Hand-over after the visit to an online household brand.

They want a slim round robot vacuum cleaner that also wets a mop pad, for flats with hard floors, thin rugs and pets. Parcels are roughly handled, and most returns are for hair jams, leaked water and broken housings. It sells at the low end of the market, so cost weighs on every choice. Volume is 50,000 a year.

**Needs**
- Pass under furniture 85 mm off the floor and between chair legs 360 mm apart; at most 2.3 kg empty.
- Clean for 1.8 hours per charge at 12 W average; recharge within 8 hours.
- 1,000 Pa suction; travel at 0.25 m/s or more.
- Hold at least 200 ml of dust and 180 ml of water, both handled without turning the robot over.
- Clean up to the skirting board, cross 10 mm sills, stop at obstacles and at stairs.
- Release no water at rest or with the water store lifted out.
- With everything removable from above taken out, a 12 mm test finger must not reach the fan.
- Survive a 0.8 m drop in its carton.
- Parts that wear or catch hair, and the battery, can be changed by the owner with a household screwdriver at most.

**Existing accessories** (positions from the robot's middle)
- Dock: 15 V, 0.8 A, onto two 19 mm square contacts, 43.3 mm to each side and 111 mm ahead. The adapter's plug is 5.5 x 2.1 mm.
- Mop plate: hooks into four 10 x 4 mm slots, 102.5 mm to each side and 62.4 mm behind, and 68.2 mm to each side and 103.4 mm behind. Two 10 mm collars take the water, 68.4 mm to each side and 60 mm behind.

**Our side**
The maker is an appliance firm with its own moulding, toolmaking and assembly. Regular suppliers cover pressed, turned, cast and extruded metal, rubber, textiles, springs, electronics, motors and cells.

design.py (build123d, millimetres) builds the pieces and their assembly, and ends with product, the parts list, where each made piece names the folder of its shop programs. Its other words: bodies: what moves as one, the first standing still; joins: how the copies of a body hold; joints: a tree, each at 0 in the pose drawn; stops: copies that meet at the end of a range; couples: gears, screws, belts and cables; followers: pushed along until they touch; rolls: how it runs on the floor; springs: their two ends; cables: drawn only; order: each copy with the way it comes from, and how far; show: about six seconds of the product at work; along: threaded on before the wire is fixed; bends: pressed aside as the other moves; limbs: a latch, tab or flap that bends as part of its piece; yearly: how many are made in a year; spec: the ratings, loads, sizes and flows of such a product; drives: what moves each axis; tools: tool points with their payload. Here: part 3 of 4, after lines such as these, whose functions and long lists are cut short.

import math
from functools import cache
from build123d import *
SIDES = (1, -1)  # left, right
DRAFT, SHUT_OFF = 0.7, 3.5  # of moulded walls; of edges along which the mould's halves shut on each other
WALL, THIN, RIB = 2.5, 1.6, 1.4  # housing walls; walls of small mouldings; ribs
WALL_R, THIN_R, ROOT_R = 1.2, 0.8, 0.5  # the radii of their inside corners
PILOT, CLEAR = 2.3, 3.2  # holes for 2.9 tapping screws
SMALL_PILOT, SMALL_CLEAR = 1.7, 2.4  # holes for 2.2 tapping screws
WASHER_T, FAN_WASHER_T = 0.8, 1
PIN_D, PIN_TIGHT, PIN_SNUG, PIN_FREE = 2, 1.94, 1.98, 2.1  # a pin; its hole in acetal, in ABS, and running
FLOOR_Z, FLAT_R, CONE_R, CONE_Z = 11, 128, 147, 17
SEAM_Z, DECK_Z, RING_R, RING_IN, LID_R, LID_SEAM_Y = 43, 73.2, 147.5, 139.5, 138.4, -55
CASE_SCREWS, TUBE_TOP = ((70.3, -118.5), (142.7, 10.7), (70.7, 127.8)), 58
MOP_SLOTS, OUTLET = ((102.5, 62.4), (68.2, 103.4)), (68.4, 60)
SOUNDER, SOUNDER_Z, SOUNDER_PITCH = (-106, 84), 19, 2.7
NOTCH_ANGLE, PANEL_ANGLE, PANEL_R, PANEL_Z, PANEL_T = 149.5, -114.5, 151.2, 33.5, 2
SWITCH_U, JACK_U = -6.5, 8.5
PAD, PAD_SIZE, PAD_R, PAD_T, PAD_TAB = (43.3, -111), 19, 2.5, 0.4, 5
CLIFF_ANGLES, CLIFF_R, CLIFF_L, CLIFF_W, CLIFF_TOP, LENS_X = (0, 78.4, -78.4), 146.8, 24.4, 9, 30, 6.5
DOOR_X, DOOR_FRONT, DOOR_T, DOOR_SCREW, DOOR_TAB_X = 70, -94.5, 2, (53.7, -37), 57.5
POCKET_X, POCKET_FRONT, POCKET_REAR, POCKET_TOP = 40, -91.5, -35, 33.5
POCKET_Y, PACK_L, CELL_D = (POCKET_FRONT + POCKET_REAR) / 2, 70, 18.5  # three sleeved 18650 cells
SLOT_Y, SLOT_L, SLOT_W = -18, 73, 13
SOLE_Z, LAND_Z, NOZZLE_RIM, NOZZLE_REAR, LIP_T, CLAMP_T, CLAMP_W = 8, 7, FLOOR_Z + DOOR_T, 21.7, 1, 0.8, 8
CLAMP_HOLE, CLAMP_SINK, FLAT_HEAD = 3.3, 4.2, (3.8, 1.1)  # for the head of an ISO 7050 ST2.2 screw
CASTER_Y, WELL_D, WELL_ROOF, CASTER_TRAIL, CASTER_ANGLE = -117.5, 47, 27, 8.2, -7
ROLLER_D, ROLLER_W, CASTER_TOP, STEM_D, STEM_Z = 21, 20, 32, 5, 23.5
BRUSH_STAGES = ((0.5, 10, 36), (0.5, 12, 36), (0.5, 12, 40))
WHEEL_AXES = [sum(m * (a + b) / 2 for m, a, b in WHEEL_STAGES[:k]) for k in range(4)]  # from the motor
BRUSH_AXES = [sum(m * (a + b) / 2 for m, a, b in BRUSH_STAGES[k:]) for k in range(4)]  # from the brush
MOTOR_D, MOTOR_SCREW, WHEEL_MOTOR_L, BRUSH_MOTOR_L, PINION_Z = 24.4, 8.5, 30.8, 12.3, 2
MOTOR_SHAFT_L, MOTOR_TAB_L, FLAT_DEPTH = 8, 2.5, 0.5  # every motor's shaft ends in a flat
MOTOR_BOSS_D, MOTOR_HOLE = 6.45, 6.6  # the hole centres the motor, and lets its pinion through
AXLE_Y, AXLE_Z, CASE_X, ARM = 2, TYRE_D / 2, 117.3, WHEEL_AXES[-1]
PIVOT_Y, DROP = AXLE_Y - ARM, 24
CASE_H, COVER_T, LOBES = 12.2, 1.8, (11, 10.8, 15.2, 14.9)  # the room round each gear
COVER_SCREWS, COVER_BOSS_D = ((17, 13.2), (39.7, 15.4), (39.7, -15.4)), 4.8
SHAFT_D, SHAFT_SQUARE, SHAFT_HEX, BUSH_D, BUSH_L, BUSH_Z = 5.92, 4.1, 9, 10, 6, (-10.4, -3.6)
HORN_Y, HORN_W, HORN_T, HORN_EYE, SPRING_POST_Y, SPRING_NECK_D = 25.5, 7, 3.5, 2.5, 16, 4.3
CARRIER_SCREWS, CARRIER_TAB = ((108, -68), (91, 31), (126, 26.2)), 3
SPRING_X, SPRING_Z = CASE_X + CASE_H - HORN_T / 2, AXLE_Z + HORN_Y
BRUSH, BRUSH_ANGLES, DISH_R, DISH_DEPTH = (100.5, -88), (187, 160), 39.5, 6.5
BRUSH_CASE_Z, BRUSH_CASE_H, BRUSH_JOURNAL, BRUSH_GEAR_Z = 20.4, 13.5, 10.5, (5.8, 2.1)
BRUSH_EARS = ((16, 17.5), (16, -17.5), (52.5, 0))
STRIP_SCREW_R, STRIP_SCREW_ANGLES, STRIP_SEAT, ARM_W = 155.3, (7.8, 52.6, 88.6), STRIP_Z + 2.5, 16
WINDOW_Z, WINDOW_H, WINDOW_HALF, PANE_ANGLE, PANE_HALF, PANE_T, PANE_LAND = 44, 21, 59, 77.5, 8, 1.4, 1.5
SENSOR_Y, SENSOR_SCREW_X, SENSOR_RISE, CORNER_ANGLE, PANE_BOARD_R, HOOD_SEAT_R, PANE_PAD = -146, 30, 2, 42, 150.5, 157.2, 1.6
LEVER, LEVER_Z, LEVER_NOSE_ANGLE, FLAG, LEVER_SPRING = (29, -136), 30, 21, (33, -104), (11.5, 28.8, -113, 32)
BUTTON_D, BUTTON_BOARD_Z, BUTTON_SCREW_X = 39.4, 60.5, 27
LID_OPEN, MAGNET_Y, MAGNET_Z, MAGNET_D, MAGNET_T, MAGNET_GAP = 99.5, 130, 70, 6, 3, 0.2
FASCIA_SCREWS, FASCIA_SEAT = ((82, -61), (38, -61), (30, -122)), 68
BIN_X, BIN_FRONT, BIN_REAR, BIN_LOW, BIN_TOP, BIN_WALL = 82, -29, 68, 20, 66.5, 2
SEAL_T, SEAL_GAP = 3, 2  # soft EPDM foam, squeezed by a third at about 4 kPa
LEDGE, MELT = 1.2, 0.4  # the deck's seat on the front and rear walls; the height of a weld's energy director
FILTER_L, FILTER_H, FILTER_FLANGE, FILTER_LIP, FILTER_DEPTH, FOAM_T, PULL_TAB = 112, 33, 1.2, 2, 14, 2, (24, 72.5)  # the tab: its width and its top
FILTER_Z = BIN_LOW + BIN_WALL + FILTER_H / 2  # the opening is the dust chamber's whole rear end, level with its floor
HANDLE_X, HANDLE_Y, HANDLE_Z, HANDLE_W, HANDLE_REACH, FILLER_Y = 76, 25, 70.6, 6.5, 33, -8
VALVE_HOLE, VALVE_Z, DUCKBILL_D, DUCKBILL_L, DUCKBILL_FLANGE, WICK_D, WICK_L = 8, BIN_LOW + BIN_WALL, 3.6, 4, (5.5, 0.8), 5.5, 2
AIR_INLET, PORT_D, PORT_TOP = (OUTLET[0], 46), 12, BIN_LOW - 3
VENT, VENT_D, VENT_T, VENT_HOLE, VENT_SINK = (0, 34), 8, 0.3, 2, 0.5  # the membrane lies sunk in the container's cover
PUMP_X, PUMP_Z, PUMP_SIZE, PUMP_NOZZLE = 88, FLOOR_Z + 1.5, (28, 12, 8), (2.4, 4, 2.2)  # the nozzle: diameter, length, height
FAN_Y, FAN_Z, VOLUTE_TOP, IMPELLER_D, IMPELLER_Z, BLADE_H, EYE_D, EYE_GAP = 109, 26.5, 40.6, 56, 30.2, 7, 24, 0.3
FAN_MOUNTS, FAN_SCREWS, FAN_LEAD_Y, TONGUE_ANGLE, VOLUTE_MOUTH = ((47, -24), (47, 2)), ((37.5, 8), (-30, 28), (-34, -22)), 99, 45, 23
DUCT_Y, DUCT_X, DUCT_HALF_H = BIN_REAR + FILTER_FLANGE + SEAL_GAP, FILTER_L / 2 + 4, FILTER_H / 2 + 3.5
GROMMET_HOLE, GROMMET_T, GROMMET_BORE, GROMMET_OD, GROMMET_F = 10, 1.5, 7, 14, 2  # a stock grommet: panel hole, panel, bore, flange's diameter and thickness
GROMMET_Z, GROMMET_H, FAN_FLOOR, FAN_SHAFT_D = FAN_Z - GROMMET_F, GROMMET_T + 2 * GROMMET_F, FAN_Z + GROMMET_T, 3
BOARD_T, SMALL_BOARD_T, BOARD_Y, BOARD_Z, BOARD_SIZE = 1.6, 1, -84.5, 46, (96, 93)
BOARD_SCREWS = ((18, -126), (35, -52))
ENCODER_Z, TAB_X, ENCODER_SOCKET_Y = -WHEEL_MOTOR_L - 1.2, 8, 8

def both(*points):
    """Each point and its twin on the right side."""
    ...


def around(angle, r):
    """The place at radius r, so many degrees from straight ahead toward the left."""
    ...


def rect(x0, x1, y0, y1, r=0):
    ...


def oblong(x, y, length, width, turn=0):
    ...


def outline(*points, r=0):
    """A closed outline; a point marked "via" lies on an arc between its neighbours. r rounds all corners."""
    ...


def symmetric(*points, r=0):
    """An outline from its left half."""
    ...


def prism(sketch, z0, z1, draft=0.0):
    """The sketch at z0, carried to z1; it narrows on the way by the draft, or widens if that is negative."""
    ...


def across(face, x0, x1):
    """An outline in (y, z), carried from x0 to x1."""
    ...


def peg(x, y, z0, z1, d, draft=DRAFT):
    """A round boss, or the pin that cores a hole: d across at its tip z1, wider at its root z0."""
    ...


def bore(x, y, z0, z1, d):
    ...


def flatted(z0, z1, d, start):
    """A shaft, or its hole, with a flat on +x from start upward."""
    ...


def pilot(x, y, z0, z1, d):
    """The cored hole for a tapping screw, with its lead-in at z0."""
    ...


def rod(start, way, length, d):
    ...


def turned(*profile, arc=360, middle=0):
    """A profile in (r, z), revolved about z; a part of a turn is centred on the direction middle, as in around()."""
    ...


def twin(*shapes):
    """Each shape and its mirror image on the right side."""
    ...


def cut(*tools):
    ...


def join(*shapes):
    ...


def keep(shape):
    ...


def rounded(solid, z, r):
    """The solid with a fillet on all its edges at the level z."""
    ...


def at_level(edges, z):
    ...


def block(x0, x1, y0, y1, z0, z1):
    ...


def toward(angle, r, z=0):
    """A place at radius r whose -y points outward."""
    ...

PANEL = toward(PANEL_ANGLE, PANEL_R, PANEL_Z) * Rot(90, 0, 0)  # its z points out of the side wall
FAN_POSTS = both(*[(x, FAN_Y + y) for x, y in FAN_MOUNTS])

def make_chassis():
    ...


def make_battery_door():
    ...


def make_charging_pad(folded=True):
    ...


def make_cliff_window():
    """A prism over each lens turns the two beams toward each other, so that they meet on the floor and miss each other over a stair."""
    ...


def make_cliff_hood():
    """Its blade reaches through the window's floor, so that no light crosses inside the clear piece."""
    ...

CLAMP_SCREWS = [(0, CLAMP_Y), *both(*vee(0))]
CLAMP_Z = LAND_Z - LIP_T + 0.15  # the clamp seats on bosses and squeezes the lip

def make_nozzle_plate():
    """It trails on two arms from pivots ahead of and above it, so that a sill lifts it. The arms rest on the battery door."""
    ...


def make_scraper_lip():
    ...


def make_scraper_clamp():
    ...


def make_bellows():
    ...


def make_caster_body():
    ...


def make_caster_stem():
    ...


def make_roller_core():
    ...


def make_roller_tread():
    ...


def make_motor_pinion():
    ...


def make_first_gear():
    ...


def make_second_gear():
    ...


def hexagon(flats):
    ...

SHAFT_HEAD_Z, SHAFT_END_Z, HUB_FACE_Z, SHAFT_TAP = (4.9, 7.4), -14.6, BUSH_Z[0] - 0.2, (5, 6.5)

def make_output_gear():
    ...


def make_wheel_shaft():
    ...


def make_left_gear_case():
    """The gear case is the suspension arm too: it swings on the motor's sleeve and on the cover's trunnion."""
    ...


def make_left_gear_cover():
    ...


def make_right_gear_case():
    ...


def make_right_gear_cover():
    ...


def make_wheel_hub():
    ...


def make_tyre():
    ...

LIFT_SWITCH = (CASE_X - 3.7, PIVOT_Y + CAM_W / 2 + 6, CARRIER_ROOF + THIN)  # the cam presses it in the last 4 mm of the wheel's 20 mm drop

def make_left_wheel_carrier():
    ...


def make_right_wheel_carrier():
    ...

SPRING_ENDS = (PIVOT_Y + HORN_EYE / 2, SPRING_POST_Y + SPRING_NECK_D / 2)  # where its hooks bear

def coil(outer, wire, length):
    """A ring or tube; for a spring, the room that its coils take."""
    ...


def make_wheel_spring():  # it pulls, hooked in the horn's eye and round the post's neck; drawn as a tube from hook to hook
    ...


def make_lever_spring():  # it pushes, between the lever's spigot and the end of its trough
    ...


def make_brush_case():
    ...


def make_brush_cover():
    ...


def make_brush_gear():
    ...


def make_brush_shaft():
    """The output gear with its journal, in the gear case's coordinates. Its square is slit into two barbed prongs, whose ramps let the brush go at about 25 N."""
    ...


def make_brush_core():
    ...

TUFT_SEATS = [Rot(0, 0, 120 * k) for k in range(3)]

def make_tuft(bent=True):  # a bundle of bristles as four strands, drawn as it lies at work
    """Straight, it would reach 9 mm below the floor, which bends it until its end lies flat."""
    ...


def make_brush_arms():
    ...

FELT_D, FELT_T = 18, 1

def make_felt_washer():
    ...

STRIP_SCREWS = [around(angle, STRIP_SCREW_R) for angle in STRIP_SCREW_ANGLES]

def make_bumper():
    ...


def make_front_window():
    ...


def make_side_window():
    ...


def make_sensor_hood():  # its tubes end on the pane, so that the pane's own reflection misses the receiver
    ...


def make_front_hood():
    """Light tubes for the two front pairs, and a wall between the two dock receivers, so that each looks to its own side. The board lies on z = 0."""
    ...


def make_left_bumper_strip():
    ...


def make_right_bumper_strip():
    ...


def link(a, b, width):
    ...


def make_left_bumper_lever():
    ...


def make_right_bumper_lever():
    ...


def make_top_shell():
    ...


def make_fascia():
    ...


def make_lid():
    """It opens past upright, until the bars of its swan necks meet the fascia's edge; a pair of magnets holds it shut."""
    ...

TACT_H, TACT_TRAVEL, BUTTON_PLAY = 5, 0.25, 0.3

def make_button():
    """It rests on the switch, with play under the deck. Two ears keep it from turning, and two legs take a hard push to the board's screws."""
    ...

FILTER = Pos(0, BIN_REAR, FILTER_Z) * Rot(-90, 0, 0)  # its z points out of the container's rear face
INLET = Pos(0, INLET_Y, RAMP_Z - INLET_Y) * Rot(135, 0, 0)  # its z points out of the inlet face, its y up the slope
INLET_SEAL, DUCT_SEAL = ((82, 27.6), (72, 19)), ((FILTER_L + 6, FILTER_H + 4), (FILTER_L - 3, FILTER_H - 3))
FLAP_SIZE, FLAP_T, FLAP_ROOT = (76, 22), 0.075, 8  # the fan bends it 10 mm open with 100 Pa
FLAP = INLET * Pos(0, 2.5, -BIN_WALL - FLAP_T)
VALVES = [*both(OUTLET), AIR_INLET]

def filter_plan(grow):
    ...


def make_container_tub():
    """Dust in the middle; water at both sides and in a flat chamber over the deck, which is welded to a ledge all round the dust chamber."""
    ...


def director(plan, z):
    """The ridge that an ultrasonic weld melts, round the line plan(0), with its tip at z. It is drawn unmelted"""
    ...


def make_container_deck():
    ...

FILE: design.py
def make_container_cover():
    top = BIN_TOP + BIN_WALL
    plan = lambda i: rect(-BIN_X + i, BIN_X - i, BIN_FRONT + i, BIN_REAR - i, 4.5 - i)
    with BuildPart() as p:
        join(prism(plan(0), BIN_TOP + MELT, top), prism(plan(BIN_WALL + 0.2), BIN_TOP, top), director(lambda grow: plan(BIN_WALL / 2 - grow), BIN_TOP),
             prism(plan(BIN_WALL + 0.2) - plan(BIN_WALL + 1.4), BIN_TOP - 2, BIN_TOP), bore(0, FILLER_Y, BIN_TOP - 1.5, BIN_TOP, 17))
        join(*twin(across(outline((HANDLE_Y - 3.5, top - 0.5), (HANDLE_Y + 3.5, top - 0.5), (HANDLE_Y + 2.2, HANDLE_Z), (HANDLE_Y, HANDLE_Z + 2.2, "via"), (HANDLE_Y - 2.2, HANDLE_Z)), HANDLE_X + 0.3, HANDLE_X + 4.3)))
        cut(bore(0, FILLER_Y, 60, 80, 14), rod((-90, HANDLE_Y, HANDLE_Z), (1, 0, 0), 180, PIN_SNUG),
            Pos(*VENT) * turned((0, BIN_TOP - 0.1), (VENT_HOLE / 2 + 1.1, BIN_TOP - 0.1), (VENT_HOLE / 2, top - 1), (VENT_HOLE / 2, top - VENT_SINK),
                                (VENT_D / 2 + 0.2, top - VENT_SINK), (VENT_D / 2 + 0.3, top + 0.1), (0, top + 0.1)))  # flared below, so that drops fall off
    return p.part


def make_container_handle():
    """Its pivot lies over the container's centre of mass."""
    r, end = HANDLE_Z - BIN_TOP - BIN_WALL, HANDLE_REACH
    with BuildPart() as p:
        add(prism(rect(-HANDLE_X, HANDLE_X, -20, end, 12) - rect(HANDLE_W - HANDLE_X, HANDLE_X - HANDLE_W, -21, end - 11, 8), -r, r - 0.1))
        cut(block(-90, 90, -30, 0, -5, 5), across(outline((end + 1, 0.7), (end - 3, -r - 0.5), (end + 1, -r - 0.5)), -35, 35))  # room for a fingertip
        join(*twin(rod((HANDLE_X, 0, 0), (-1, 0, 0), HANDLE_W, 2 * r - 0.3)))
        cut(rod((-90, 0, 0), (1, 0, 0), 180, PIN_FREE))
    return p.part


def make_water_plug():
    """Airtight: water leaves the tank only while the pump presses air into it."""
    top = BIN_TOP + BIN_WALL
    with BuildPart() as p:
        join(prism(oblong(6, 0, 34, 20), top, top + 1.5), turned((0, top), (7.3, top), (7.3, top - 3.5), (7.7, top - 3.5), (6.6, top - 5), (0, top - 5)))
        cut(peg(0, 0, top - 5.5, top, 10.5))
    return p.part


def make_water_valve():
    """The grommet that seats a duckbill, bill down for water and bill up for air; its skirt seals on the port in the floor."""
    low, r, (flange, t) = BIN_LOW, VALVE_HOLE / 2, DUCKBILL_FLANGE
    seat, top = flange / 2 - 0.1, VALVE_Z + t + WICK_L
    return turned((2.2, low - 1.5), (4.2, low - 1.5), (4.6, PORT_TOP - 0.4), (5.2, PORT_TOP - 0.4), (r + 1, low), (r + 0.25, low), (r + 0.25, VALVE_Z), (r + 0.7, VALVE_Z), (r - 0.3, top),
                  (seat, top), (seat, VALVE_Z), (2.2, VALVE_Z))


def make_air_port():
    """It lies in the floor under the container's air inlet; its neck is pushed onto the pump's nozzle."""
    d, _, height = PUMP_NOZZLE
    reach, z = PUMP_X - AIR_INLET[0], PUMP_Z + height
    with BuildPart() as p:
        join(peg(0, 0, z, PORT_TOP, PORT_D - 0.1), peg(0, 0, z, PUMP_Z, PORT_D - 0.1), rod((0, 0, z), (1, 0, 0), reach, 2 * height - 0.2))
        cut(rod((0, 0, z), (1, 0, 0), reach, d - 0.3), peg(0, 0, PORT_TOP + 1, z - 1.2, 3))
    return p.part


def make_filter_frame():
    """Soft, so that one narrow bead seals it in the tub's opening. It is peeled out by its tab to empty the dust; its flange slopes to ride over the duct's seal."""
    depth, (tab, top) = FILTER_DEPTH, PULL_TAB
    with BuildPart() as p:
        join(prism(filter_plan(FILTER_LIP), 0, FILTER_FLANGE, 30), prism(filter_plan(-0.1), 0, -depth, 0.55), prism(filter_plan(0.15), -1.2, -2.2, 14),
             prism(rect(-tab / 2, tab / 2, FILTER_Z - top, 1 - FILTER_H / 2, 2), 0, FILTER_FLANGE, 30))
        cut(prism(filter_plan(-1.65), FILTER_FLANGE, FILTER_FLANGE - depth, DRAFT))
        cut(*[block(x - 12.5, x + 12.5, -FILTER_H / 2 + 3, FILTER_H / 2 - 3, -depth - 1, -depth + 2) for x in (-40.2, -13.4, 13.4, 40.2)])
    return p.part


PREFILTER = (FILTER_L - 3, FILTER_H - 3)


def flat_piece(size, thick, hole=None, r=1.0):
    with BuildPart() as p:
        with BuildSketch():
            RectangleRounded(*size, r)
            if hole:
                RectangleRounded(*hole, r, mode=Mode.SUBTRACT)
        extrude(amount=thick)
    return p.part


BATTERY_PAD = (60, 14)


def make_prefilter():
    return flat_piece(PREFILTER, FOAM_T)


def make_inlet_seal():
    return flat_piece(INLET_SEAL[0], SEAL_T, INLET_SEAL[1], 8)


def make_duct_seal():
    return flat_piece(DUCT_SEAL[0], SEAL_T, DUCT_SEAL[1], 2)


def make_battery_pad():
    return flat_piece(BATTERY_PAD, SEAL_T)


def make_inlet_flap():
    return flat_piece(FLAP_SIZE, FLAP_T)


# ---------------------------------------------------------------- fan

def scroll(grow, mouth):
    """The volute's plan about the impeller's axis: an arc of 45 degrees and three quarter arcs that widen clockwise, and the outlet at the rear."""
    r, step, k = IMPELLER_D / 2 + 1.8 + grow, 1.1, math.sqrt(0.5)
    points = [around(90 + TONGUE_ANGLE, r), (*around(90 + TONGUE_ANGLE / 2, r), "via"), (r, 0)]
    x, y = r, 0
    for dx, dy in ((0, -1), (-1, 0), (0, 1)):
        r += 2 * step
        cx, cy = x + r * dy, y - r * dx
        points += [(cx + r * k * (dx - dy), cy + r * k * (dx + dy), "via"), (cx + r * dx, cy + r * dy)]
        x, y = points[-1]
    return outline(*points, (mouth, y), (mouth, points[0][1]))


def make_volute():
    floor, room = FAN_FLOOR, scroll(0, VOLUTE_MOUTH + 4)
    room = room.fillet_2d(0.4, room.vertices().sort_by_distance(around(90 + TONGUE_ANGLE, IMPELLER_D / 2))[:1])  # the tongue's tip
    with BuildPart() as p:
        join(prism(scroll(1.7, VOLUTE_MOUTH) + [link((x * 0.5, y * 0.5), (x, y), 16) for x, y in both(*FAN_MOUNTS)] + [link((x * 0.8, y * 0.8), (x, y), 6) for x, y in FAN_SCREWS], FAN_Z, floor))
        join(prism(scroll(1.7, VOLUTE_MOUTH), floor, VOLUTE_TOP, DRAFT), *[peg(x, y, floor, VOLUTE_TOP, 4.8) for x, y in FAN_SCREWS])
        cut(rounded(prism(room, floor, VOLUTE_TOP + 1, -DRAFT), floor, THIN_R))
        cut(bore(0, 0, 0, 50, 8.2), *[bore(s * MOTOR_SCREW, 0, 0, 50, 2.2) for s in SIDES], *[bore(x, y, 0, 50, GROMMET_HOLE) for x, y in both(*FAN_MOUNTS)], *[pilot(x, y, VOLUTE_TOP, floor, SMALL_PILOT) for x, y in FAN_SCREWS])
    return p.part


def duct_plan(grow):
    y, r = DUCT_Y + 1 - FAN_Y, EYE_D / 2 + 5 + grow
    return outline((-30 - grow, y), (30 + grow, y), (r * 0.95, r * 0.31), (0, r, "via"), (-r * 0.95, r * 0.31))


def make_volute_cover():
    """Its inlet ring dips into the shroud's neck: a labyrinth against the air that would run back to the eye."""
    top, inner, outer = VOLUTE_TOP + THIN, EYE_D / 2 - EYE_GAP, EYE_D / 2 + 1.2 + EYE_GAP
    with BuildPart() as p:
        add(prism(scroll(1.6, VOLUTE_MOUTH) + [link((x * 0.8, y * 0.8), (x, y), 6) for x, y in FAN_SCREWS] + duct_plan(THIN), VOLUTE_TOP, top))
        add(bore(0, 0, top, top + 1.7, 2 * outer + 2.4))
        cut(block(-60, 60, -60, DUCT_Y + 1.8 - FAN_Y, 0, 60), *[bore(x, y, 0, 60, SMALL_CLEAR) for x, y in FAN_SCREWS],
            turned((0, 0), (inner - 1, 0), (inner - 1, top + 0.7), (inner, top + 1.7), (0, top + 1.7)), turned((inner, 0), (outer, 0), (outer, top + 0.5), (inner, top + 0.5)))
    return p.part


def make_fan_duct():
    z0, z1, y = VOLUTE_TOP + THIN, FILTER_Z + FILTER_H / 2 + 2.5, DUCT_Y - FAN_Y
    low, high = FILTER_Z - DUCT_HALF_H, FILTER_Z + DUCT_HALF_H
    with BuildPart() as p:
        add(prism(duct_plan(THIN), z0, z1, 1))
        add(across(outline((y, low), (y + 1.5, low), (y + 1.8, z0), (y + 1.5, high), (y, high)), -DUCT_X, DUCT_X))  # the bay's rear wall
        keep(Plane.XZ * prism(symmetric((DUCT_X - 0.3, low - 1), (DUCT_X, z0), (DUCT_X - 0.3, high + 1)), -60, 60))
        with BuildPart(mode=Mode.PRIVATE) as room:
            add(prism(duct_plan(0), z0 - 1, z1 - THIN, 1))
            cut(across(outline((-60, 0), (y + 1.8, 0), (y + 1.8, z0), (y + 2.1, 70), (-60, 70)), -60, 60))
            fillet(at_level(room.edges(), z1 - THIN), THIN_R)
        cut(room.part, *[block(x - 4.2, x + 4.2, y - 1, y + 2.2, z0, z1 - THIN - 1) for x in range(-25, 26, 10)])  # its bars keep fingers from the impeller
    return p.part


def make_impeller():
    r, z = IMPELLER_D / 2, IMPELLER_Z + 1.2
    at = lambda radius, angle: (radius * math.cos(math.radians(angle)), radius * math.sin(math.radians(angle)))
    blade = outline(at(11.5, 0), (*at(20, 37), "via"), at(r - 0.3, 62), at(r - 0.3, 66.5), (*at(20, 42.5), "via"), at(11.5, 8))
    with BuildPart() as p:
        add(turned((0, IMPELLER_Z), (r + 1, IMPELLER_Z), (r + 1, z), (6, z), (3.9, z + 1.3, "via"), (3, z + 3), (0, z + 3)))
        join(*[Rot(0, 0, 360 * k / 7) * prism(blade, z - 0.2, z + BLADE_H, 0.9) for k in range(7)])
        fillet(p.edges(Select.NEW), ROOT_R)
        keep(bore(0, 0, 0, 50, IMPELLER_D))
        cut(flatted(0, 50, FAN_SHAFT_D - 0.05, 0))
    return p.part


def make_impeller_shroud():
    z, r = IMPELLER_Z + 1.2 + BLADE_H, EYE_D / 2
    rim = IMPELLER_D / 2 - 0.25  # its lip centres it on the blades
    return turned((r + 0.4, z), (rim, z), (rim + 0.1, z - 0.8), (rim + 0.9, z - 0.8), (rim + 1, z), (rim + 1, z + 1.2), (r + 1.25, z + 1.2), (r + 1.2, VOLUTE_TOP + THIN), (r, VOLUTE_TOP + THIN), (r, z + 0.8))


# ---------------------------------------------------------------- boards

def bare_board(size, thick, holes, hole_d, r=1.0):
    with BuildPart() as p:
        with BuildSketch():
            RectangleRounded(*size, r)
            with Locations(*holes):
                Circle(hole_d / 2, mode=Mode.SUBTRACT)
        extrude(amount=thick)
    return p.part


MAIN_HOLES = [(x, y - BOARD_Y) for x, y in both(*BOARD_SCREWS)]
BUTTON_BOARD, BUMPER_BOARD, INFRARED_BOARD, ENCODER_D = (62, 20), (92, 18), (25, 9.6), 24


def make_main_board():
    return bare_board(BOARD_SIZE, BOARD_T, MAIN_HOLES, CLEAR, 3)


def make_button_board():
    return bare_board(BUTTON_BOARD, SMALL_BOARD_T, both((BUTTON_SCREW_X, 0)), SMALL_CLEAR)


def make_bumper_board():
    return bare_board(BUMPER_BOARD, SMALL_BOARD_T, both((SENSOR_SCREW_X, -SENSOR_RISE)), SMALL_CLEAR)


def make_infrared_board():
    return bare_board(INFRARED_BOARD, SMALL_BOARD_T, [(0, 0)], SMALL_CLEAR)


def make_encoder_board():
    with BuildPart() as p:
        with BuildSketch():
            Circle(ENCODER_D / 2)
            Circle(1.6, mode=Mode.SUBTRACT)
            with Locations(*both((TAB_X, 0))):
                Circle(1, mode=Mode.SUBTRACT)
        extrude(amount=SMALL_BOARD_T)
    return p.part


# ---------------------------------------------------------------- bought parts

def pan_screw(d, length, head_d, head_h, point):
    tip = (0.1 * d, 0.8 * d) if point else (0.38 * d, 0.12 * d)
    with BuildPart() as p:
        add(turned((0, -length), (tip[0], -length), (d / 2, tip[1] - length), (d / 2, 0), (head_d / 2, 0), (head_d / 2, head_h * 0.55), (head_d * 0.33, head_h), (0, head_h)))
        cut(*[Rot(0, 0, a) * across(outline((-head_d * 0.28, head_h), (0, head_h * 0.2), (head_d * 0.28, head_h)), -d * 0.1, d * 0.1) for a in (0, 90)])
    return p.part


def make_dowel(d, length):
    return turned((0, 0), (d / 2 - 0.2, 0), (d / 2, 0.2), (d / 2, length - 0.2), (d / 2 - 0.2, length), (0, length))


def make_grooved_pin(d, length):
    """The half at z = length is grooved; the ridges beside the grooves bite into the wall of its hole, and are left off"""
    groove = outline((d / 2 - 0.25, 0), (d / 2 + 0.1, -0.25), (d / 2 + 0.1, 0.25))
    with BuildPart() as p:
        add(make_dowel(d, length))
        cut(*[Rot(0, 0, 120 * k) * prism(groove, length / 2, length) for k in range(3)])
    return p.part

def flat_screw(d, length):
    """A countersunk tapping screw; z = 0 is the top of its head."""
    head_d, head_h = FLAT_HEAD
    with BuildPart() as p:
        add(turned((0, -length), (0.1 * d, -length), (d / 2, 0.8 * d - length), (d / 2, -head_h), (head_d / 2, (head_d - d) / 2 - head_h), (head_d / 2, 0), (0, 0)))
        cut(*[Rot(0, 0, a) * across(outline((-head_d * 0.28, 0), (0, -1.2), (head_d * 0.28, 0)), -d * 0.1, d * 0.1) for a in (0, 90)])
    return p.part


def make_duckbill():
    """Its flange stands on z = 0, and its lips, which are shut, point down."""
    r, (flange, t) = DUCKBILL_D / 2, DUCKBILL_FLANGE
    bill = lambda wall: across(symmetric((r + 0.1 - wall, 2), (r + 0.1 - wall, -1), (0.4 - 0.9 * wall, wall - DUCKBILL_L)), -r - 1, r + 1) & bore(0, 0, -DUCKBILL_L, t, 2 * (r - wall))
    with BuildPart() as p:
        join(bill(0), bore(0, 0, 0, t, flange))
        cut(bill(0.4))
    return p.part


def make_air_pump():
    """Its head's face is x = 0, and it lies on z = 0."""
    (length, width, height), (d, reach, z) = PUMP_SIZE, PUMP_NOZZLE
    with BuildPart() as p:
        join(block(0, 13, -width / 2, width / 2, 0, height), rod((13, 0, height / 2), (1, 0, 0), length - 13, 10) & block(0, length, -6, 6, 0, height), rod((0, 0, z), (-1, 0, 0), reach, d),
             *[block(length, length + 2, s * 3 - 0.15, s * 3 + 0.15, height / 2 - 0.6, height / 2 + 0.6) for s in SIDES])
        cut(rod((-reach, 0, z), (1, 0, 0), reach, 1.2))
    return p.part


def make_motor_can(length):
    r = MOTOR_D / 2
    with BuildPart() as p:
        add(turned((1.02, 1.2), (MOTOR_BOSS_D / 2, 1.2), (MOTOR_BOSS_D / 2, 0), (r - 0.7, 0), (r, -0.7), (r, 2.5 - length), (r - 0.5, 2.5 - length), (r - 0.5, -length), (3, -length), (3, -length - 1.2), (1.02, -length - 1.2)))
        join(*[block(x - 0.2, x + 0.2, -0.9, 0.9, -length - MOTOR_TAB_L, -length) for x, _ in both((TAB_X, 0))])
        cut(*[bore(x, 0, 0, -3, 2) for x, _ in both((MOTOR_SCREW, 0))])
    return p.part


def make_motor_shaft(length, tail):
    return flatted(-length - tail, MOTOR_SHAFT_L, 2, PINION_Z)


def make_fan_stator():
    with BuildPart() as p:
        add(turned((1.52, 1.2), (4, 1.2), (4, 0), (14, 0), (14, -12), (0, -12), (0, -10.2), (1.52, -10.2)))
        cut(*[bore(x, 0, 0, -3, 2) for x, _ in both((MOTOR_SCREW, 0))])
    return p.part


def make_battery():
    with BuildPart() as p:
        add(across(oblong(0, CELL_D / 2, 3 * CELL_D, CELL_D).face(), -PACK_L / 2, PACK_L / 2))
    return p.part


def make_rocker_housing():
    with BuildPart() as p:
        join(block(-7.5, 7.5, -5.25, 5.25, 0, 1.5), block(-6.7, 6.7, -4.2, 4.2, -10.5, 0), *[block(x - 0.25, x + 0.25, -1.4, 1.4, -16.5, -10.5) for x in (0, 5)])
        join(*twin(Plane.XZ * prism(outline((6.6, -PANEL_T - 0.2), (7.1, -PANEL_T - 0.2), (6.6, -6)), -2, 2)))  # catches
        cut(block(-5.4, 5.4, -3.3, 3.3, -2.5, 2))
    return p.part


def make_rocker():
    return Plane.XZ * prism(outline((-5, -0.2), (0, -1.6), (5, 1.4), (4.6, 3.7), (0, 2.4), (-4.9, 1.9)), -3.25, 3.25)


def make_jack():
    return turned((0, -13), (3.25, -13), (3.25, -8), (4, -8), (4, 0), (5, 0), (5, 2), (2.85, 2), (2.85, -7), (1, -7), (1, 0.5), (0, 0.5))


def make_jack_nut():
    with BuildPart() as p:
        add(prism(hexagon(10), 0, 2))
        cut(bore(0, 0, 0, 2, 8))
    return p.part


def make_sounder():
    return turned((0, 1.2), (8.4, 0.5), (8.4, 0), (10, 0), (10, 1), (7.3, 2.5), (5, 2.5), (5, 4), (0, 4))


LIFT_HINGE = (-5.4, 5.3, 2.9)


def make_microswitch_case():
    with BuildPart() as p:
        join(block(-6.4, 6.4, -1.5, 5, 0, 5.8), *[block(x - 0.25, x + 0.25, -5, -1.5, 2.3, 3.5) for x in (-5.08, 0, 5.08)])
        cut(*[bore(s * 3.25, 0, 0, 6, 2) for s in SIDES], bore(*LIFT_HINGE[:2], 1.2, 4.6, 1.3))
    return p.part


def make_microswitch_lever():
    with BuildPart() as p:
        with Locations(Location(LIFT_HINGE, (0, 0, 12.4))):
            Cylinder(0.6, 3.2)
            with Locations((5.4, 0)):
                Box(10.8, 0.3, 3.2)
    return p.part


def make_light_barrier():
    with BuildPart() as p:
        add(block(-3.1, 3.1, -6.5, 6.5, -10.8, 0))
        cut(block(-4, 4, -2.5, 2.5, -11, -3))
    return p.part


def make_tact_body():
    with BuildPart() as p:
        join(block(-3, 3, -3, 3, 0, 3.5), *[block(-4.5, 4.5, y - 0.35, y + 0.35, 0, 0.3) for y in (-2.25, 2.25)])
        cut(bore(0, 0, 1.75, 4, 3.6))
    return p.part


def make_grommet():
    with BuildPart() as p:
        with Locations((0, 0, GROMMET_F / 2), (0, 0, -GROMMET_T - GROMMET_F / 2)):
            Cylinder(GROMMET_OD / 2, GROMMET_F)
        fillet(p.edges(), 0.4 * GROMMET_F)
        with Locations((0, 0, -GROMMET_T / 2)):
            Cylinder(GROMMET_HOLE / 2, GROMMET_T)
            Cylinder(GROMMET_BORE / 2, GROMMET_H, mode=Mode.SUBTRACT)
        fillet(p.edges().filter_by(GeomType.CIRCLE).filter_by(lambda e: abs(e.radius - GROMMET_BORE / 2) < 0.01), 0.2 * GROMMET_F)
    return p.part


# ---------------------------------------------------------------- places

FLIP = Rot(180, 0, 0)
ARMS = [Plane((s * CASE_X, PIVOT_Y, AXLE_Z), x_dir=(0, 1, 0), z_dir=(s, 0, 0)).location for s in SIDES]
AXLES = [arm * Pos(ARM, 0) for arm in ARMS]
ENCODERS = [arm * Pos(0, 0, ENCODER_Z) * FLIP * Rot(0, 0, -90) for arm in ARMS]
LIFT_SWITCHES = [Pos(*LIFT_SWITCH) * Pos(0, 0, 5.8) * FLIP, Pos(-LIFT_SWITCH[0], *LIFT_SWITCH[1:]) * Rot(0, 0, 180)]
BRUSH_DRIVES = [Pos(s * BRUSH[0], BRUSH[1], BRUSH_CASE_Z) * Rot(0, 0, 90 + 90 * s) for s in SIDES]
BRUSH_MOTORS = [drive * Pos(BRUSH_AXES[0], 0, BRUSH_CASE_H + THIN) * FLIP * Rot(0, 0, 90) for drive in BRUSH_DRIVES]
BRUSHES = [Pos(x, y) * Rot(0, 0, angle) for (x, y), angle in zip(both(BRUSH), BRUSH_ANGLES)]
CASTER = Pos(0, CASTER_Y) * Rot(0, 0, CASTER_ANGLE)
ROLLER = CASTER * Pos(0, CASTER_TRAIL, ROLLER_D / 2) * Rot(0, 90, 0)
CLIFFS = [toward(angle, CLIFF_R, CLIFF_TOP) for angle in CLIFF_ANGLES]
CLIFF_BOARDS = [cliff * Pos(0, 0, 1.2 + SMALL_BOARD_T) * FLIP * Rot(0, 0, 180 * (angle >= 0)) for cliff, angle in zip(CLIFFS, CLIFF_ANGLES)]
PANE_ANGLES = [s * angle for angle in (PANE_ANGLE, CORNER_ANGLE) for s in SIDES]
PANE_BOARDS = [toward(angle, PANE_BOARD_R - SMALL_BOARD_T, WINDOW_Z) * Rot(90, 0, 0) * Rot(0, 0, 180 * (angle > 0)) for angle in PANE_ANGLES]
SENSOR_BOARD = Pos(0, SENSOR_Y + SMALL_BOARD_T, WINDOW_Z + SENSOR_RISE) * Rot(90, 0, 0)
DUCKBILLS = [*[Pos(x, y, VALVE_Z) for x, y in both(OUTLET)], Pos(*AIR_INLET, VALVE_Z + DUCKBILL_FLANGE[1]) * FLIP]
PUMP = Pos(PUMP_X, AIR_INLET[1], PUMP_Z)
FAN, BUTTON = Pos(0, FAN_Y), Pos(0, LID_SEAM_Y)


def brush_gear_place(side, k, z):
    """The k-th shaft of a brush drive, counted from the motor, turned so that its teeth mesh."""
    turn = (BRUSH_ANGLES[side] - 90 - 90 * SIDES[side]) * math.prod(-b / a for _, a, b in BRUSH_STAGES[k:])
    return BRUSH_DRIVES[side] * Pos(BRUSH_AXES[k], 0, z) * Rot(0, 0, turn)


BRUSH_ROTORS = [brush_gear_place(side, 0, BRUSH_CASE_H + THIN) * FLIP for side in (0, 1)]

if __name__ == "__main__":
    screw, small_screw = pan_screw(2.9, 9.5, 5.5, 2.4, True), pan_screw(2.2, 6.5, 4.2, 1.8, True)
    motor_screw, hub_screw = pan_screw(2, 4, 4, 1.6, False), pan_screw(2.5, 5, 5, 2.1, False)
    washer, fan_washer, gear_pin, handle_pin, bush = coil(9, 2.9, WASHER_T), coil(12, 3.85, FAN_WASHER_T), make_dowel(PIN_D, 14), make_grooved_pin(PIN_D, 8), coil(BUSH_D, 2, BUSH_L)
    cliff_hood, sensor_hood, clamp_screw, duckbill, wick = make_cliff_hood(), make_sensor_hood(), flat_screw(2.2, 6.5), make_duckbill(), bore(0, 0, 0, WICK_L, WICK_D)
    pad, cliff_window, infrared_board, encoder_board = make_charging_pad(), make_cliff_window(), make_infrared_board(), make_encoder_board()
    wheel_motor, wheel_rotor, magnet = make_motor_can(WHEEL_MOTOR_L), make_motor_shaft(WHEEL_MOTOR_L, 7), coil(10, 3.98, 2.5)
    pinion, first_gear, second_gear, output_gear = make_motor_pinion(), make_first_gear(), make_second_gear(), make_output_gear()
    wheel_shaft, hub, tyre, wheel_spring = make_wheel_shaft(), make_wheel_hub(), make_tyre(), make_wheel_spring()
    switch_case, switch_lever = make_microswitch_case(), make_microswitch_lever()
    brush_case, brush_cover, brush_gear, brush_shaft, felt = make_brush_case(), make_brush_cover(), make_brush_gear(), make_brush_shaft(), make_felt_washer()
    brush_motor, brush_rotor = make_motor_can(BRUSH_MOTOR_L), make_motor_shaft(BRUSH_MOTOR_L, 1)
    brush_core, brush_arms, tuft = make_brush_core(), make_brush_arms(), make_tuft()
    side_window, lever_spring, barrier, grommet, valve = make_side_window(), make_lever_spring(), make_light_barrier(), make_grommet(), make_water_valve()
    assembly = Compound(children=[
        Location() * make_chassis(),  # Chassis-1
        Location() * make_battery_door(),  # Battery door-1
        *[Pos(x, y, FLOOR_Z + 1.9) * FLIP * small_screw for x, y in both(DOOR_SCREW)],  # Door screw
        Pos(0, POCKET_Y, FLOOR_Z + DOOR_T) * make_battery(),  # Battery-1
        Pos(0, POCKET_Y, POCKET_TOP - SEAL_T) * make_battery_pad(),  # Battery pad-1
        *[Pos(x, y) * pad for x, y in both(PAD)],  # Charging pad
        *[place * cliff_window for place in CLIFFS],  # Cliff window
        *[place * Pos(0, 0, 1.2) * cliff_hood for place in CLIFFS],  # Cliff hood
        *[place * infrared_board for place in CLIFF_BOARDS + PANE_BOARDS],  # Infrared board
        *[place * FLIP * small_screw for place in CLIFF_BOARDS + PANE_BOARDS],  # Infrared board screw
        Pos(*SOUNDER, SOUNDER_Z) * make_sounder(),  # Sounder-1
        PUMP * make_air_pump(),  # Air pump-1
        Pos(*AIR_INLET) * make_air_port(),  # Air port-1
        PANEL * Pos(SWITCH_U, 0) * make_rocker_housing(),  # Power switch-1
        PANEL * Pos(SWITCH_U, 0) * make_rocker(),  # Power rocker-1
        PANEL * Pos(JACK_U, 0) * make_jack(),  # Charging socket-1
        PANEL * Pos(JACK_U, 0, -PANEL_T - 2) * make_jack_nut(),  # Socket nut-1
        Location() * make_nozzle_plate(),  # Nozzle plate-1
        Location() * make_scraper_lip(),  # Scraper lip-1
        Pos(0, 0, CLAMP_Z - CLAMP_T) * make_scraper_clamp(),  # Scraper clamp-1
        *[Pos(x, y, CLAMP_Z - CLAMP_T - 0.1) * FLIP * clamp_screw for x, y in CLAMP_SCREWS],  # Clamp screw
        Pos(0, SLOT_Y) * make_bellows(),  # Bellows-1
        CASTER * make_caster_body(),  # Caster body-1
        CASTER * make_caster_stem(),  # Caster stem-1
        ROLLER * make_roller_core(),  # Roller core-1
        ROLLER * make_roller_tread(),  # Roller tread-1
        ROLLER * Pos(0, 0, -14) * make_dowel(3, 28),  # Roller axle-1
        ARMS[0] * make_left_gear_case(),  # Left gear case-1
        ARMS[1] * make_right_gear_case(),  # Right gear case-1
        ARMS[0] * make_left_gear_cover(),  # Left gear cover-1
        ARMS[1] * make_right_gear_cover(),  # Right gear cover-1
        *[arm * Pos(x, s * y, CASE_H + COVER_T) * small_screw for arm, s in zip(ARMS, SIDES) for x, y in COVER_SCREWS],  # Gear cover screw
        *[arm * Rot(0, 0, 90) * wheel_motor for arm in ARMS],  # Wheel motor
        *[arm * wheel_rotor for arm in ARMS],  # Wheel motor shaft
        *[arm * Pos(0, s * MOTOR_SCREW, THIN) * motor_screw for arm in ARMS for s in SIDES],  # Wheel motor screw
        *[place * encoder_board for place in ENCODERS],  # Encoder board
        *[place * Pos(0, 0, 3.3) * magnet for place in ENCODERS],  # Encoder magnet
        *[place * pinion for place in ARMS + BRUSH_ROTORS],  # Motor pinion
        *[arm * Pos(x, 0, 0.6) * gear_pin for arm in ARMS for x in WHEEL_AXES[1:3]],  # Wheel gear pin
        *[arm * Pos(WHEEL_AXES[1], 0) * first_gear for arm in ARMS],  # First gear
        *[arm * Pos(WHEEL_AXES[2], 0) * second_gear for arm in ARMS],  # Second gear
        *[axle * output_gear for axle in AXLES],  # Output gear
        *[axle * wheel_shaft for axle in AXLES],  # Wheel shaft
        *[axle * Pos(0, 0, z) * bush for axle in AXLES for z in BUSH_Z],  # Wheel bush
        *[axle * hub for axle in AXLES],  # Wheel hub
        *[axle * tyre for axle in AXLES],  # Tyre
        *[axle * Pos(0, 0, SHAFT_END_Z - 1.1) * FLIP * hub_screw for axle in AXLES],  # Hub screw
        Location() * make_left_wheel_carrier(),  # Left wheel carrier-1
        Location() * make_right_wheel_carrier(),  # Right wheel carrier-1
        *[Pos(s * x, y, AXLE_Z + CARRIER_TAB) * screw for s in SIDES for x, y in CARRIER_SCREWS],  # Carrier screw
        *[Pos(s * SPRING_X, SPRING_ENDS[0], SPRING_Z) * Rot(-90, 0, 0) * wheel_spring for s in SIDES],  # Wheel spring
        *[Pos(s * SPRING_X, SPRING_POST_Y, SPRING_Z + 3.2) * coil(8, 2.65, WASHER_T) for s in SIDES],  # Spring post washer
        *[Pos(s * SPRING_X, SPRING_POST_Y, SPRING_Z + 3.2 + WASHER_T) * small_screw for s in SIDES],  # Spring post screw
        *[place * switch_case for place in LIFT_SWITCHES],  # Lift switch
        *[place * switch_lever for place in LIFT_SWITCHES],  # Lift switch lever
        *[drive * brush_case for drive in BRUSH_DRIVES],  # Brush case
        *[drive * brush_cover for drive in BRUSH_DRIVES],  # Brush cover
        *[drive * Pos(x, y, BRUSH_CASE_H + THIN) * screw for drive in BRUSH_DRIVES for x, y in BRUSH_EARS],  # Brush drive screw
        *[place * brush_motor for place in BRUSH_MOTORS],  # Brush motor
        *[place * brush_rotor for place in BRUSH_ROTORS],  # Brush motor shaft
        *[place * Pos(s * MOTOR_SCREW, 0, THIN) * motor_screw for place in BRUSH_MOTORS for s in SIDES],  # Brush motor screw
        *[drive * Pos(x, 0, 0.6) * gear_pin for drive in BRUSH_DRIVES for x in BRUSH_AXES[1:3]],  # Brush gear pin
        *[brush_gear_place(side, k, BRUSH_GEAR_Z[k - 1]) * brush_gear for side in (0, 1) for k in (1, 2)],  # Brush gear
        *[brush_gear_place(side, 3, 0) * brush_shaft for side in (0, 1)],  # Brush shaft
        *[drive * Pos(0, 0, -2.2 - FELT_T) * felt for drive in BRUSH_DRIVES],  # Felt washer
        *[place * brush_core for place in BRUSHES],  # Brush core
        *[place * brush_arms for place in BRUSHES],  # Brush arms
        *[place * seat * tuft for place in BRUSHES for seat in TUFT_SEATS],  # Tuft
        FAN * make_volute(),  # Volute-1
        FAN * make_volute_cover(),  # Volute cover-1
        FAN * make_fan_duct(),  # Fan duct-1
        FAN * make_impeller(),  # Impeller-1
        FAN * make_impeller_shroud(),  # Impeller shroud-1
        FAN * Pos(0, 0, FAN_Z) * make_fan_stator(),  # Fan motor-1
        FAN * flatted(FAN_Z - 10, FAN_Z + 8, FAN_SHAFT_D, IMPELLER_Z),  # Fan motor shaft-1
        *[FAN * Pos(s * MOTOR_SCREW, 0, FAN_FLOOR) * motor_screw for s in SIDES],  # Fan motor screw
        *[FAN * Pos(x, y, VOLUTE_TOP + THIN) * small_screw for x, y in FAN_SCREWS],  # Volute screw
        *[Pos(x, y, FAN_FLOOR) * grommet for x, y in FAN_POSTS],  # Fan grommet
        *[Pos(x, y, GROMMET_Z + GROMMET_H) * fan_washer for x, y in FAN_POSTS],  # Fan washer
        *[Pos(x, y, GROMMET_Z + GROMMET_H + FAN_WASHER_T) * screw for x, y in FAN_POSTS],  # Fan screw
        FILTER * Pos(0, 0, DUCT_Y - BIN_REAR - SEAL_T) * make_duct_seal(),  # Duct seal-1
        Pos(0, BOARD_Y, BOARD_Z) * make_main_board(),  # Main board-1
        *[Pos(x, y, BOARD_Z + BOARD_T) * screw for x, y in both(*BOARD_SCREWS)],  # Main board screw
        *[Pos(x, y, BOARD_Z) * barrier for x, y in both(FLAG)],  # Bump sensor
        Location() * make_left_bumper_lever(),  # Left bumper lever-1
        Location() * make_right_bumper_lever(),  # Right bumper lever-1
        *[Pos(x, y, LEVER_Z + 3.3) * washer for x, y in both(LEVER)],  # Lever washer
        *[Pos(x, y, LEVER_Z + 3.3 + WASHER_T) * screw for x, y in both(LEVER)],  # Lever screw
        *[Pos(s * LEVER_SPRING[1], *LEVER_SPRING[2:]) * Rot(0, -s * 90, 0) * lever_spring for s in SIDES],  # Lever spring
        Location() * make_bumper(),  # Bumper-1
        Location() * make_front_window(),  # Front window-1
        *[Rot(0, 0, s * PANE_ANGLE) * side_window for s in SIDES],  # Side window
        *[place * Pos(0, 0, SMALL_BOARD_T) * FLIP * sensor_hood for place in PANE_BOARDS],  # Sensor hood
        SENSOR_BOARD * Pos(0, -SENSOR_RISE, SMALL_BOARD_T) * make_front_hood(),  # Front hood-1
        SENSOR_BOARD * make_bumper_board(),  # Bumper board-1
        *[SENSOR_BOARD * Pos(s * SENSOR_SCREW_X, -SENSOR_RISE) * FLIP * small_screw for s in SIDES],  # Bumper board screw
        Location() * make_left_bumper_strip(),  # Left bumper strip-1
        Location() * make_right_bumper_strip(),  # Right bumper strip-1
        *[Pos(s * x, y, STRIP_SEAT) * FLIP * small_screw for s in SIDES for x, y in STRIP_SCREWS],  # Strip screw
        Location() * make_top_shell(),  # Top shell-1
        *[Pos(x, y, TUBE_TOP - 2.5) * FLIP * screw for x, y in both(*CASE_SCREWS)],  # Case screw
        Location() * make_fascia(),  # Fascia-1
        *[Pos(x, y, FASCIA_SEAT - THIN) * FLIP * small_screw for x, y in both(*FASCIA_SCREWS)],  # Fascia screw
        Location() * make_lid(),  # Lid-1
        *[Pos(0, MAGNET_Y, z) * make_dowel(MAGNET_D, MAGNET_T) for z in (MAGNET_Z, MAGNET_Z - MAGNET_GAP - MAGNET_T)],  # Lid magnet
        BUTTON * make_button(),  # Button-1
        BUTTON * Pos(0, 0, BUTTON_BOARD_Z) * make_button_board(),  # Button board-1
        BUTTON * Pos(0, 0, BUTTON_BOARD_Z + SMALL_BOARD_T) * make_tact_body(),  # Start switch-1
        BUTTON * Pos(0, 0, BUTTON_BOARD_Z + SMALL_BOARD_T) * bore(0, 0, 2, TACT_H, 3.5),  # Start switch plunger-1
        *[BUTTON * Pos(s * BUTTON_SCREW_X, 0, BUTTON_BOARD_Z) * FLIP * small_screw for s in SIDES],  # Button board screw
        Location() * make_container_tub(),  # Container tub-1
        Location() * make_container_deck(),  # Container deck-1
        Location() * make_container_cover(),  # Container cover-1
        Pos(0, HANDLE_Y, HANDLE_Z) * make_container_handle(),  # Container handle-1
        *[Pos(s * (HANDLE_X - 3.7), HANDLE_Y, HANDLE_Z) * Rot(0, s * 90, 0) * handle_pin for s in SIDES],  # Handle pin
        Pos(0, FILLER_Y) * make_water_plug(),  # Water plug-1
        Pos(*VENT, BIN_TOP + BIN_WALL - VENT_SINK) * bore(0, 0, 0, VENT_T, VENT_D),  # Tank vent-1
        *[Pos(x, y) * valve for x, y in VALVES],  # Water valve
        *[place * duckbill for place in DUCKBILLS],  # Duckbill
        *[place * Pos(0, 0, DUCKBILL_FLANGE[1]) * wick for place in DUCKBILLS[:2]],  # Wick
        INLET * make_inlet_seal(),  # Inlet seal-1
        FLAP * make_inlet_flap(),  # Inlet flap-1
        FILTER * make_filter_frame(),  # Filter frame-1
        FILTER * Pos(0, 0, -12.8) * make_prefilter(),  # Prefilter-1
        FILTER * Pos(0, 0, -12.8 + FOAM_T) * flat_piece(PREFILTER, 9.5),  # HEPA filter-1
    ])


# ---------------------------------------------------------------- product

def made(name, material, finish, **more):
    return {name: {"folder": name.lower().replace(" ", "_"), "material": material, "finish": finish, **more}}


def bought(what, *names, **more):
    return {name: {"bought": what, **more} for name in names}


def copies(name, *numbers):
    return [f"{name}-{k}" for k in numbers]


def share(name, side, each):
    """The copies that belong to one side (0 left, 1 right)."""
    return copies(name, *range(side * each + 1, side * each + each + 1))


def spot(place, x=0, y=0, z=0):
    return [round(v, 3) for v in (place * Pos(x, y, z)).position]


def heading(place, x=0, y=0, z=1):
    return [round(v, 4) for v in (place * Pos(x, y, z)).position - place.position]


def put(names, way=None, travel=40, **more):
    step = {"put": [names] if isinstance(names, str) else names, **more}
    return {**step, "from": list(way), "travel": travel} if way else step


def hinge(name, on, at, axis, **more):
    return {"name": name, "type": "hinge", "on": on, "moves": name, "at": list(at), "axis": list(axis), **more}


UP, DOWN, AHEAD, BACK = (0, 0, 1), (0, 0, -1), (0, -1, 0), (0, 1, 0)
DARK, BLACK, WHITE, SMOKED = "#2e3033 plastic", "#1b1b1d plastic", "#ecebec plastic", "#0e0e10 plastic"
MOTOR_THREADS = [{"male": False, "d": 2, "pitch": 0.4, "from": [x, 0, 0], "to": [x, 0, -3]} for x, _ in both((MOTOR_SCREW, 0))]
WHEEL_MOTOR, BRUSH_MOTOR = "brushed DC motor 370, 12 V 2.5 W, 6300 rpm, D-shaft, with rear shaft", "brushed DC motor 300, 12 V 1 W, 6600 rpm, D-shaft"
FAN_MOTOR, ROCKER = "brushless motor with driver on ball bearings, 12 V 8 W, 15000 rpm, D-shaft", "rocker switch KCD11, 15 x 10.5, 1-pole, 3 A"
MICROSWITCH, TACT = "lever microswitch KW10, 12.8 x 5.8, 1 A", "SMD tact switch TS-1102S, 6 x 6 x 5, 1.6 N"

pieces = {
    **made("Chassis", "ABS", DARK), **made("Battery door", "ABS", DARK), **made("Battery pad", "foam", "dark grey foam"),
    **made("Charging pad", "brass C260", "nickel", set=True), **made("Cliff window", "PC", "clear"),
    **made("Cliff hood", "ABS", BLACK), **made("Sensor hood", "ABS", BLACK), **made("Front hood", "ABS", BLACK), **made("Air port", "TPU", "#26272a rubber"),
    **made("Nozzle plate", "ABS", DARK), **made("Scraper lip", "rubber EPDM", "black rubber"), **made("Scraper clamp", "stainless steel 304", "stainless steel"),
    **made("Bellows", "silicone", "black rubber"),
    **made("Caster body", "acetal (POM)", BLACK), **made("Caster stem", "cold-heading steel C10C", "zinc steel"),
    **made("Roller core", "PA6", WHITE), **made("Roller tread", "TPU", "#26272a rubber"),
    **made("Left gear case", "ABS", BLACK), **made("Right gear case", "ABS", BLACK), **made("Left gear cover", "ABS", BLACK), **made("Right gear cover", "ABS", BLACK),
    **made("Motor pinion", "acetal (POM)", WHITE), **made("First gear", "PA6", "#e6dfc8 plastic"), **made("Second gear", "acetal (POM)", WHITE), **made("Output gear", "PA6", "#e6dfc8 plastic"),
    **made("Wheel shaft", "cold-heading steel C10C", "zinc steel", threads=[{"male": False, "d": 2.5, "pitch": 0.45, "from": [0, 0, SHAFT_END_Z], "to": [0, 0, SHAFT_END_Z + SHAFT_TAP[0]]}]),
    **made("Wheel hub", "ABS", BLACK), **made("Tyre", "TPU", "#2a2b2d rubber"), **made("Left wheel carrier", "ABS", BLACK), **made("Right wheel carrier", "ABS", BLACK),
    **made("Wheel spring", "stainless steel 304", "stainless steel"), **made("Lever spring", "stainless steel 304", "stainless steel"),
    **made("Brush case", "acetal (POM)", BLACK), **made("Brush cover", "acetal (POM)", BLACK), **made("Brush gear", "acetal (POM)", WHITE), **made("Brush shaft", "PA6", WHITE),
    **made("Felt washer", "felt", "grey felt"), **made("Brush core", "PA6", "#ece6d6 plastic"), **made("Brush arms", "TPU", "#f5c518 plastic"),
    **made("Volute", "ABS", BLACK), **made("Volute cover", "ABS", BLACK), **made("Fan duct", "ABS", BLACK), **made("Impeller", "ABS", "grey plastic"), **made("Impeller shroud", "ABS", "grey plastic"),
    **made("Duct seal", "foam", "dark grey foam"), **made("Left bumper lever", "acetal (POM)", BLACK), **made("Right bumper lever", "acetal (POM)", BLACK),
    **made("Bumper", "ABS", WHITE), **made("Front window", "PC", SMOKED), **made("Side window", "PC", SMOKED), **made("Left bumper strip", "ABS", DARK), **made("Right bumper strip", "ABS", DARK),
    **made("Top shell", "ABS", WHITE), **made("Fascia", "ABS", WHITE), **made("Lid", "ABS", WHITE), **made("Button", "PC", "#d5d7da plastic"),
    **made("Container tub", "ABS", "clear"), **made("Container deck", "ABS", "clear"), **made("Container cover", "ABS", "clear"), **made("Container handle", "ABS", "grey plastic"),
    **made("Water plug", "silicone", "blue rubber"), **made("Water valve", "silicone", "blue rubber"), **made("Inlet seal", "foam", "dark grey foam"),
    **made("Inlet flap", "PET", "clear", flexible=True), **made("Filter frame", "rubber EPDM", "grey rubber"), **made("Prefilter", "foam", "dark grey foam"),
    **made("Main board", "FR4", "green"), **made("Button board", "FR4", "green"), **made("Bumper board", "FR4", "green"), **made("Infrared board", "FR4", "black"), **made("Encoder board", "FR4", "green"),
    **bought("TAPPING 2.9x9.5", "Case screw", "Carrier screw", "Brush drive screw", "Fan screw", "Main board screw", "Lever screw"),
    **bought("countersunk tapping screw ISO 7050 ST2.2 x 6.5, stainless", "Clamp screw", material="stainless steel 304", finish="stainless steel", grams=0.15,
             threads=[{"male": True, "d": 2.2, "pitch": -0.8, "from": [0, 0, -FLAT_HEAD[1]], "to": [0, 0, -6.5]}]),
    **bought("TAPPING 2.2x6.5", "Gear cover screw", "Spring post screw", "Infrared board screw", "Volute screw", "Bumper board screw", "Fascia screw", "Button board screw"),
    **bought("TAPPING 2.2x6.5", "Door screw", "Strip screw", finish="blackened steel"),
    **bought("ISO7045 M2x4", "Wheel motor screw", "Brush motor screw", "Fan motor screw"), **bought("ISO7045 M2.5x5", "Hub screw"),  # all with a dry thread-locking patch
    **bought("large or penny washer DIN9021 M2.5, 8 x 0.8, zinc steel", "Spring post washer", material="steel", finish="zinc steel", grams=0.28),
    **bought("large or penny washer ISO7093 M3, 9 x 0.8, zinc steel", "Lever washer", material="steel", finish="zinc steel", grams=0.35),
    **bought("large or penny washer ISO7093 M4, 12 x 1, zinc steel", "Fan washer", material="steel", finish="zinc steel", grams=0.77),
    **bought("ISO2338 2x14", "Wheel gear pin", "Brush gear pin"), **bought("ISO2338 3x28", "Roller axle"),
    **bought("grooved pin 2 x 8, half-length taper grooves, stainless, ISO 8745", "Handle pin", material="stainless steel 303", finish="stainless steel", grams=0.2),
    **bought("sintered bronze bush 6 x 10 x 6", "Wheel bush", material="sintered bronze SINT-A50, oil-soaked", finish="bronze, brass-coloured", grams=2),
    **bought(WHEEL_MOTOR, "Wheel motor", material="steel", finish="zinc steel", grams=50, threads=MOTOR_THREADS), **bought(WHEEL_MOTOR, "Wheel motor shaft", material="steel", finish="steel", grams=1.1),
    **bought(BRUSH_MOTOR, "Brush motor", material="steel", finish="zinc steel", grams=21.6, threads=MOTOR_THREADS), **bought(BRUSH_MOTOR, "Brush motor shaft", material="steel", finish="steel", grams=0.5),
    **bought(FAN_MOTOR, "Fan motor", material="steel", finish="zinc steel", grams=36, threads=MOTOR_THREADS), **bought(FAN_MOTOR, "Fan motor shaft", material="steel", finish="steel", grams=1.1),
    **bought("bonded ferrite ring magnet 10 x 2 x 2.5, 8 poles", "Encoder magnet", material="plastic-bonded ferrite", finish="dark grey plastic", grams=0.7),
    **bought("lithium-ion battery pack 3 x 18650, 11.1 V 2600 mAh, with protection board and thermistor", "Battery", material="cells in a PVC sleeve", finish="blue plastic", grams=150),
    **bought(MICROSWITCH, "Lift switch", material="pbt", finish="black plastic", grams=0.5), **bought(MICROSWITCH, "Lift switch lever", material="stainless steel 301", finish="stainless steel", grams=0.1),
    **bought(ROCKER, "Power switch", material="pa66", finish="black plastic", grams=1.4), **bought(ROCKER, "Power rocker", material="pa66", finish="black plastic", grams=0.5),
    **bought(TACT, "Start switch", material="pa6", finish="black plastic", grams=0.25), **bought(TACT, "Start switch plunger", material="pom", finish="grey plastic", grams=0.03),
    **bought("JACK 5.5x2.1", "Charging socket"),
    **bought("thin panel nut M8x1, hexagon 10, 2 thick, brass", "Socket nut", material="brass", finish="nickel", grams=0.6, threads=[{"male": False, "d": 8, "pitch": 1, "from": [0, 0, 0], "to": [0, 0, 2]}]),
    **bought("mylar loudspeaker 20 x 4, 8 ohm 0.5 W", "Sounder", material="zinc steel", finish="zinc steel", grams=2.5),
    **bought("slotted optical switch ITR9608, 5 mm slot", "Bump sensor", material="pc", finish="black plastic", grams=0.7),
    **bought("rubber grommet for a 10 mm hole, 10 x 7, 1.5 mm panel", "Fan grommet", material="rubber", finish="black rubber", grams=0.68, flexible=True),
    **bought("tuft of nylon bristles 0.15 x 40", "Tuft", material="nylon bristles", finish="black plastic", grams=0.2, flexible=True),
    **bought("miniature diaphragm air pump with M20 motor, 3 V 0.35 W, 0.3 l/min, 28 x 12 x 8", "Air pump", material="pbt", finish="black plastic", grams=6),

    **bought("silicone duckbill check valve 3.6 x 4.8, flange 5.5, opens at 20 mbar", "Duckbill", material="silicone", finish="white rubber", grams=0.04, flexible=True),
    **bought("self-adhesive water-repellent vent membrane 8 x 0.3, passes 3 ml/min of air per mm2 at 20 mbar", "Tank vent", material="expanded PTFE", finish="white plastic", grams=0.01),
    **bought("porous polyester fibre wick 5.5 x 2", "Wick", material="polyester felt", finish="white felt", grams=0.02), **bought("MAGNET 6x3", "Lid magnet"),
    **bought("pleated HEPA filter panel 109 x 30 x 9.5", "HEPA filter", material="pleated filter paper", finish="white", grams=8),
}

bodies = {
    "frame": ["Chassis-1"],
    "nozzle": ["Nozzle plate-1", "Scraper lip-1", "Scraper clamp-1", *copies("Clamp screw", 1, 2, 3, 4, 5)],
    "swivel": ["Caster body-1", "Roller axle-1"], "roller": ["Roller core-1", "Roller tread-1"],
    "fan": ["Fan motor shaft-1", "Impeller-1", "Impeller shroud-1"],
    "bumper": ["Bumper-1", "Front window-1", "Bumper board-1", "Left bumper strip-1", "Right bumper strip-1", *copies("Side window", 1, 2), *copies("Bumper board screw", 1, 2),
               "Front hood-1", *copies("Sensor hood", 1, 2, 3, 4), *copies("Infrared board", 4, 5, 6, 7), *copies("Infrared board screw", 4, 5, 6, 7), *copies("Strip screw", 1, 2, 3, 4, 5, 6)],
    "lid": ["Lid-1", "Lid magnet-1"], "button": ["Button-1", "Start switch plunger-1"], "rocker": ["Power rocker-1"],
    "container": ["Container tub-1", "Container deck-1", "Container cover-1", "Tank vent-1", "Water plug-1", "Inlet seal-1", "Inlet flap-1",
                  *copies("Water valve", 1, 2, 3), *copies("Duckbill", 1, 2, 3), *copies("Wick", 1, 2), *copies("Handle pin", 1, 2)],
    "handle": ["Container handle-1"], "filter": ["Filter frame-1", "Prefilter-1", "HEPA filter-1"],
}
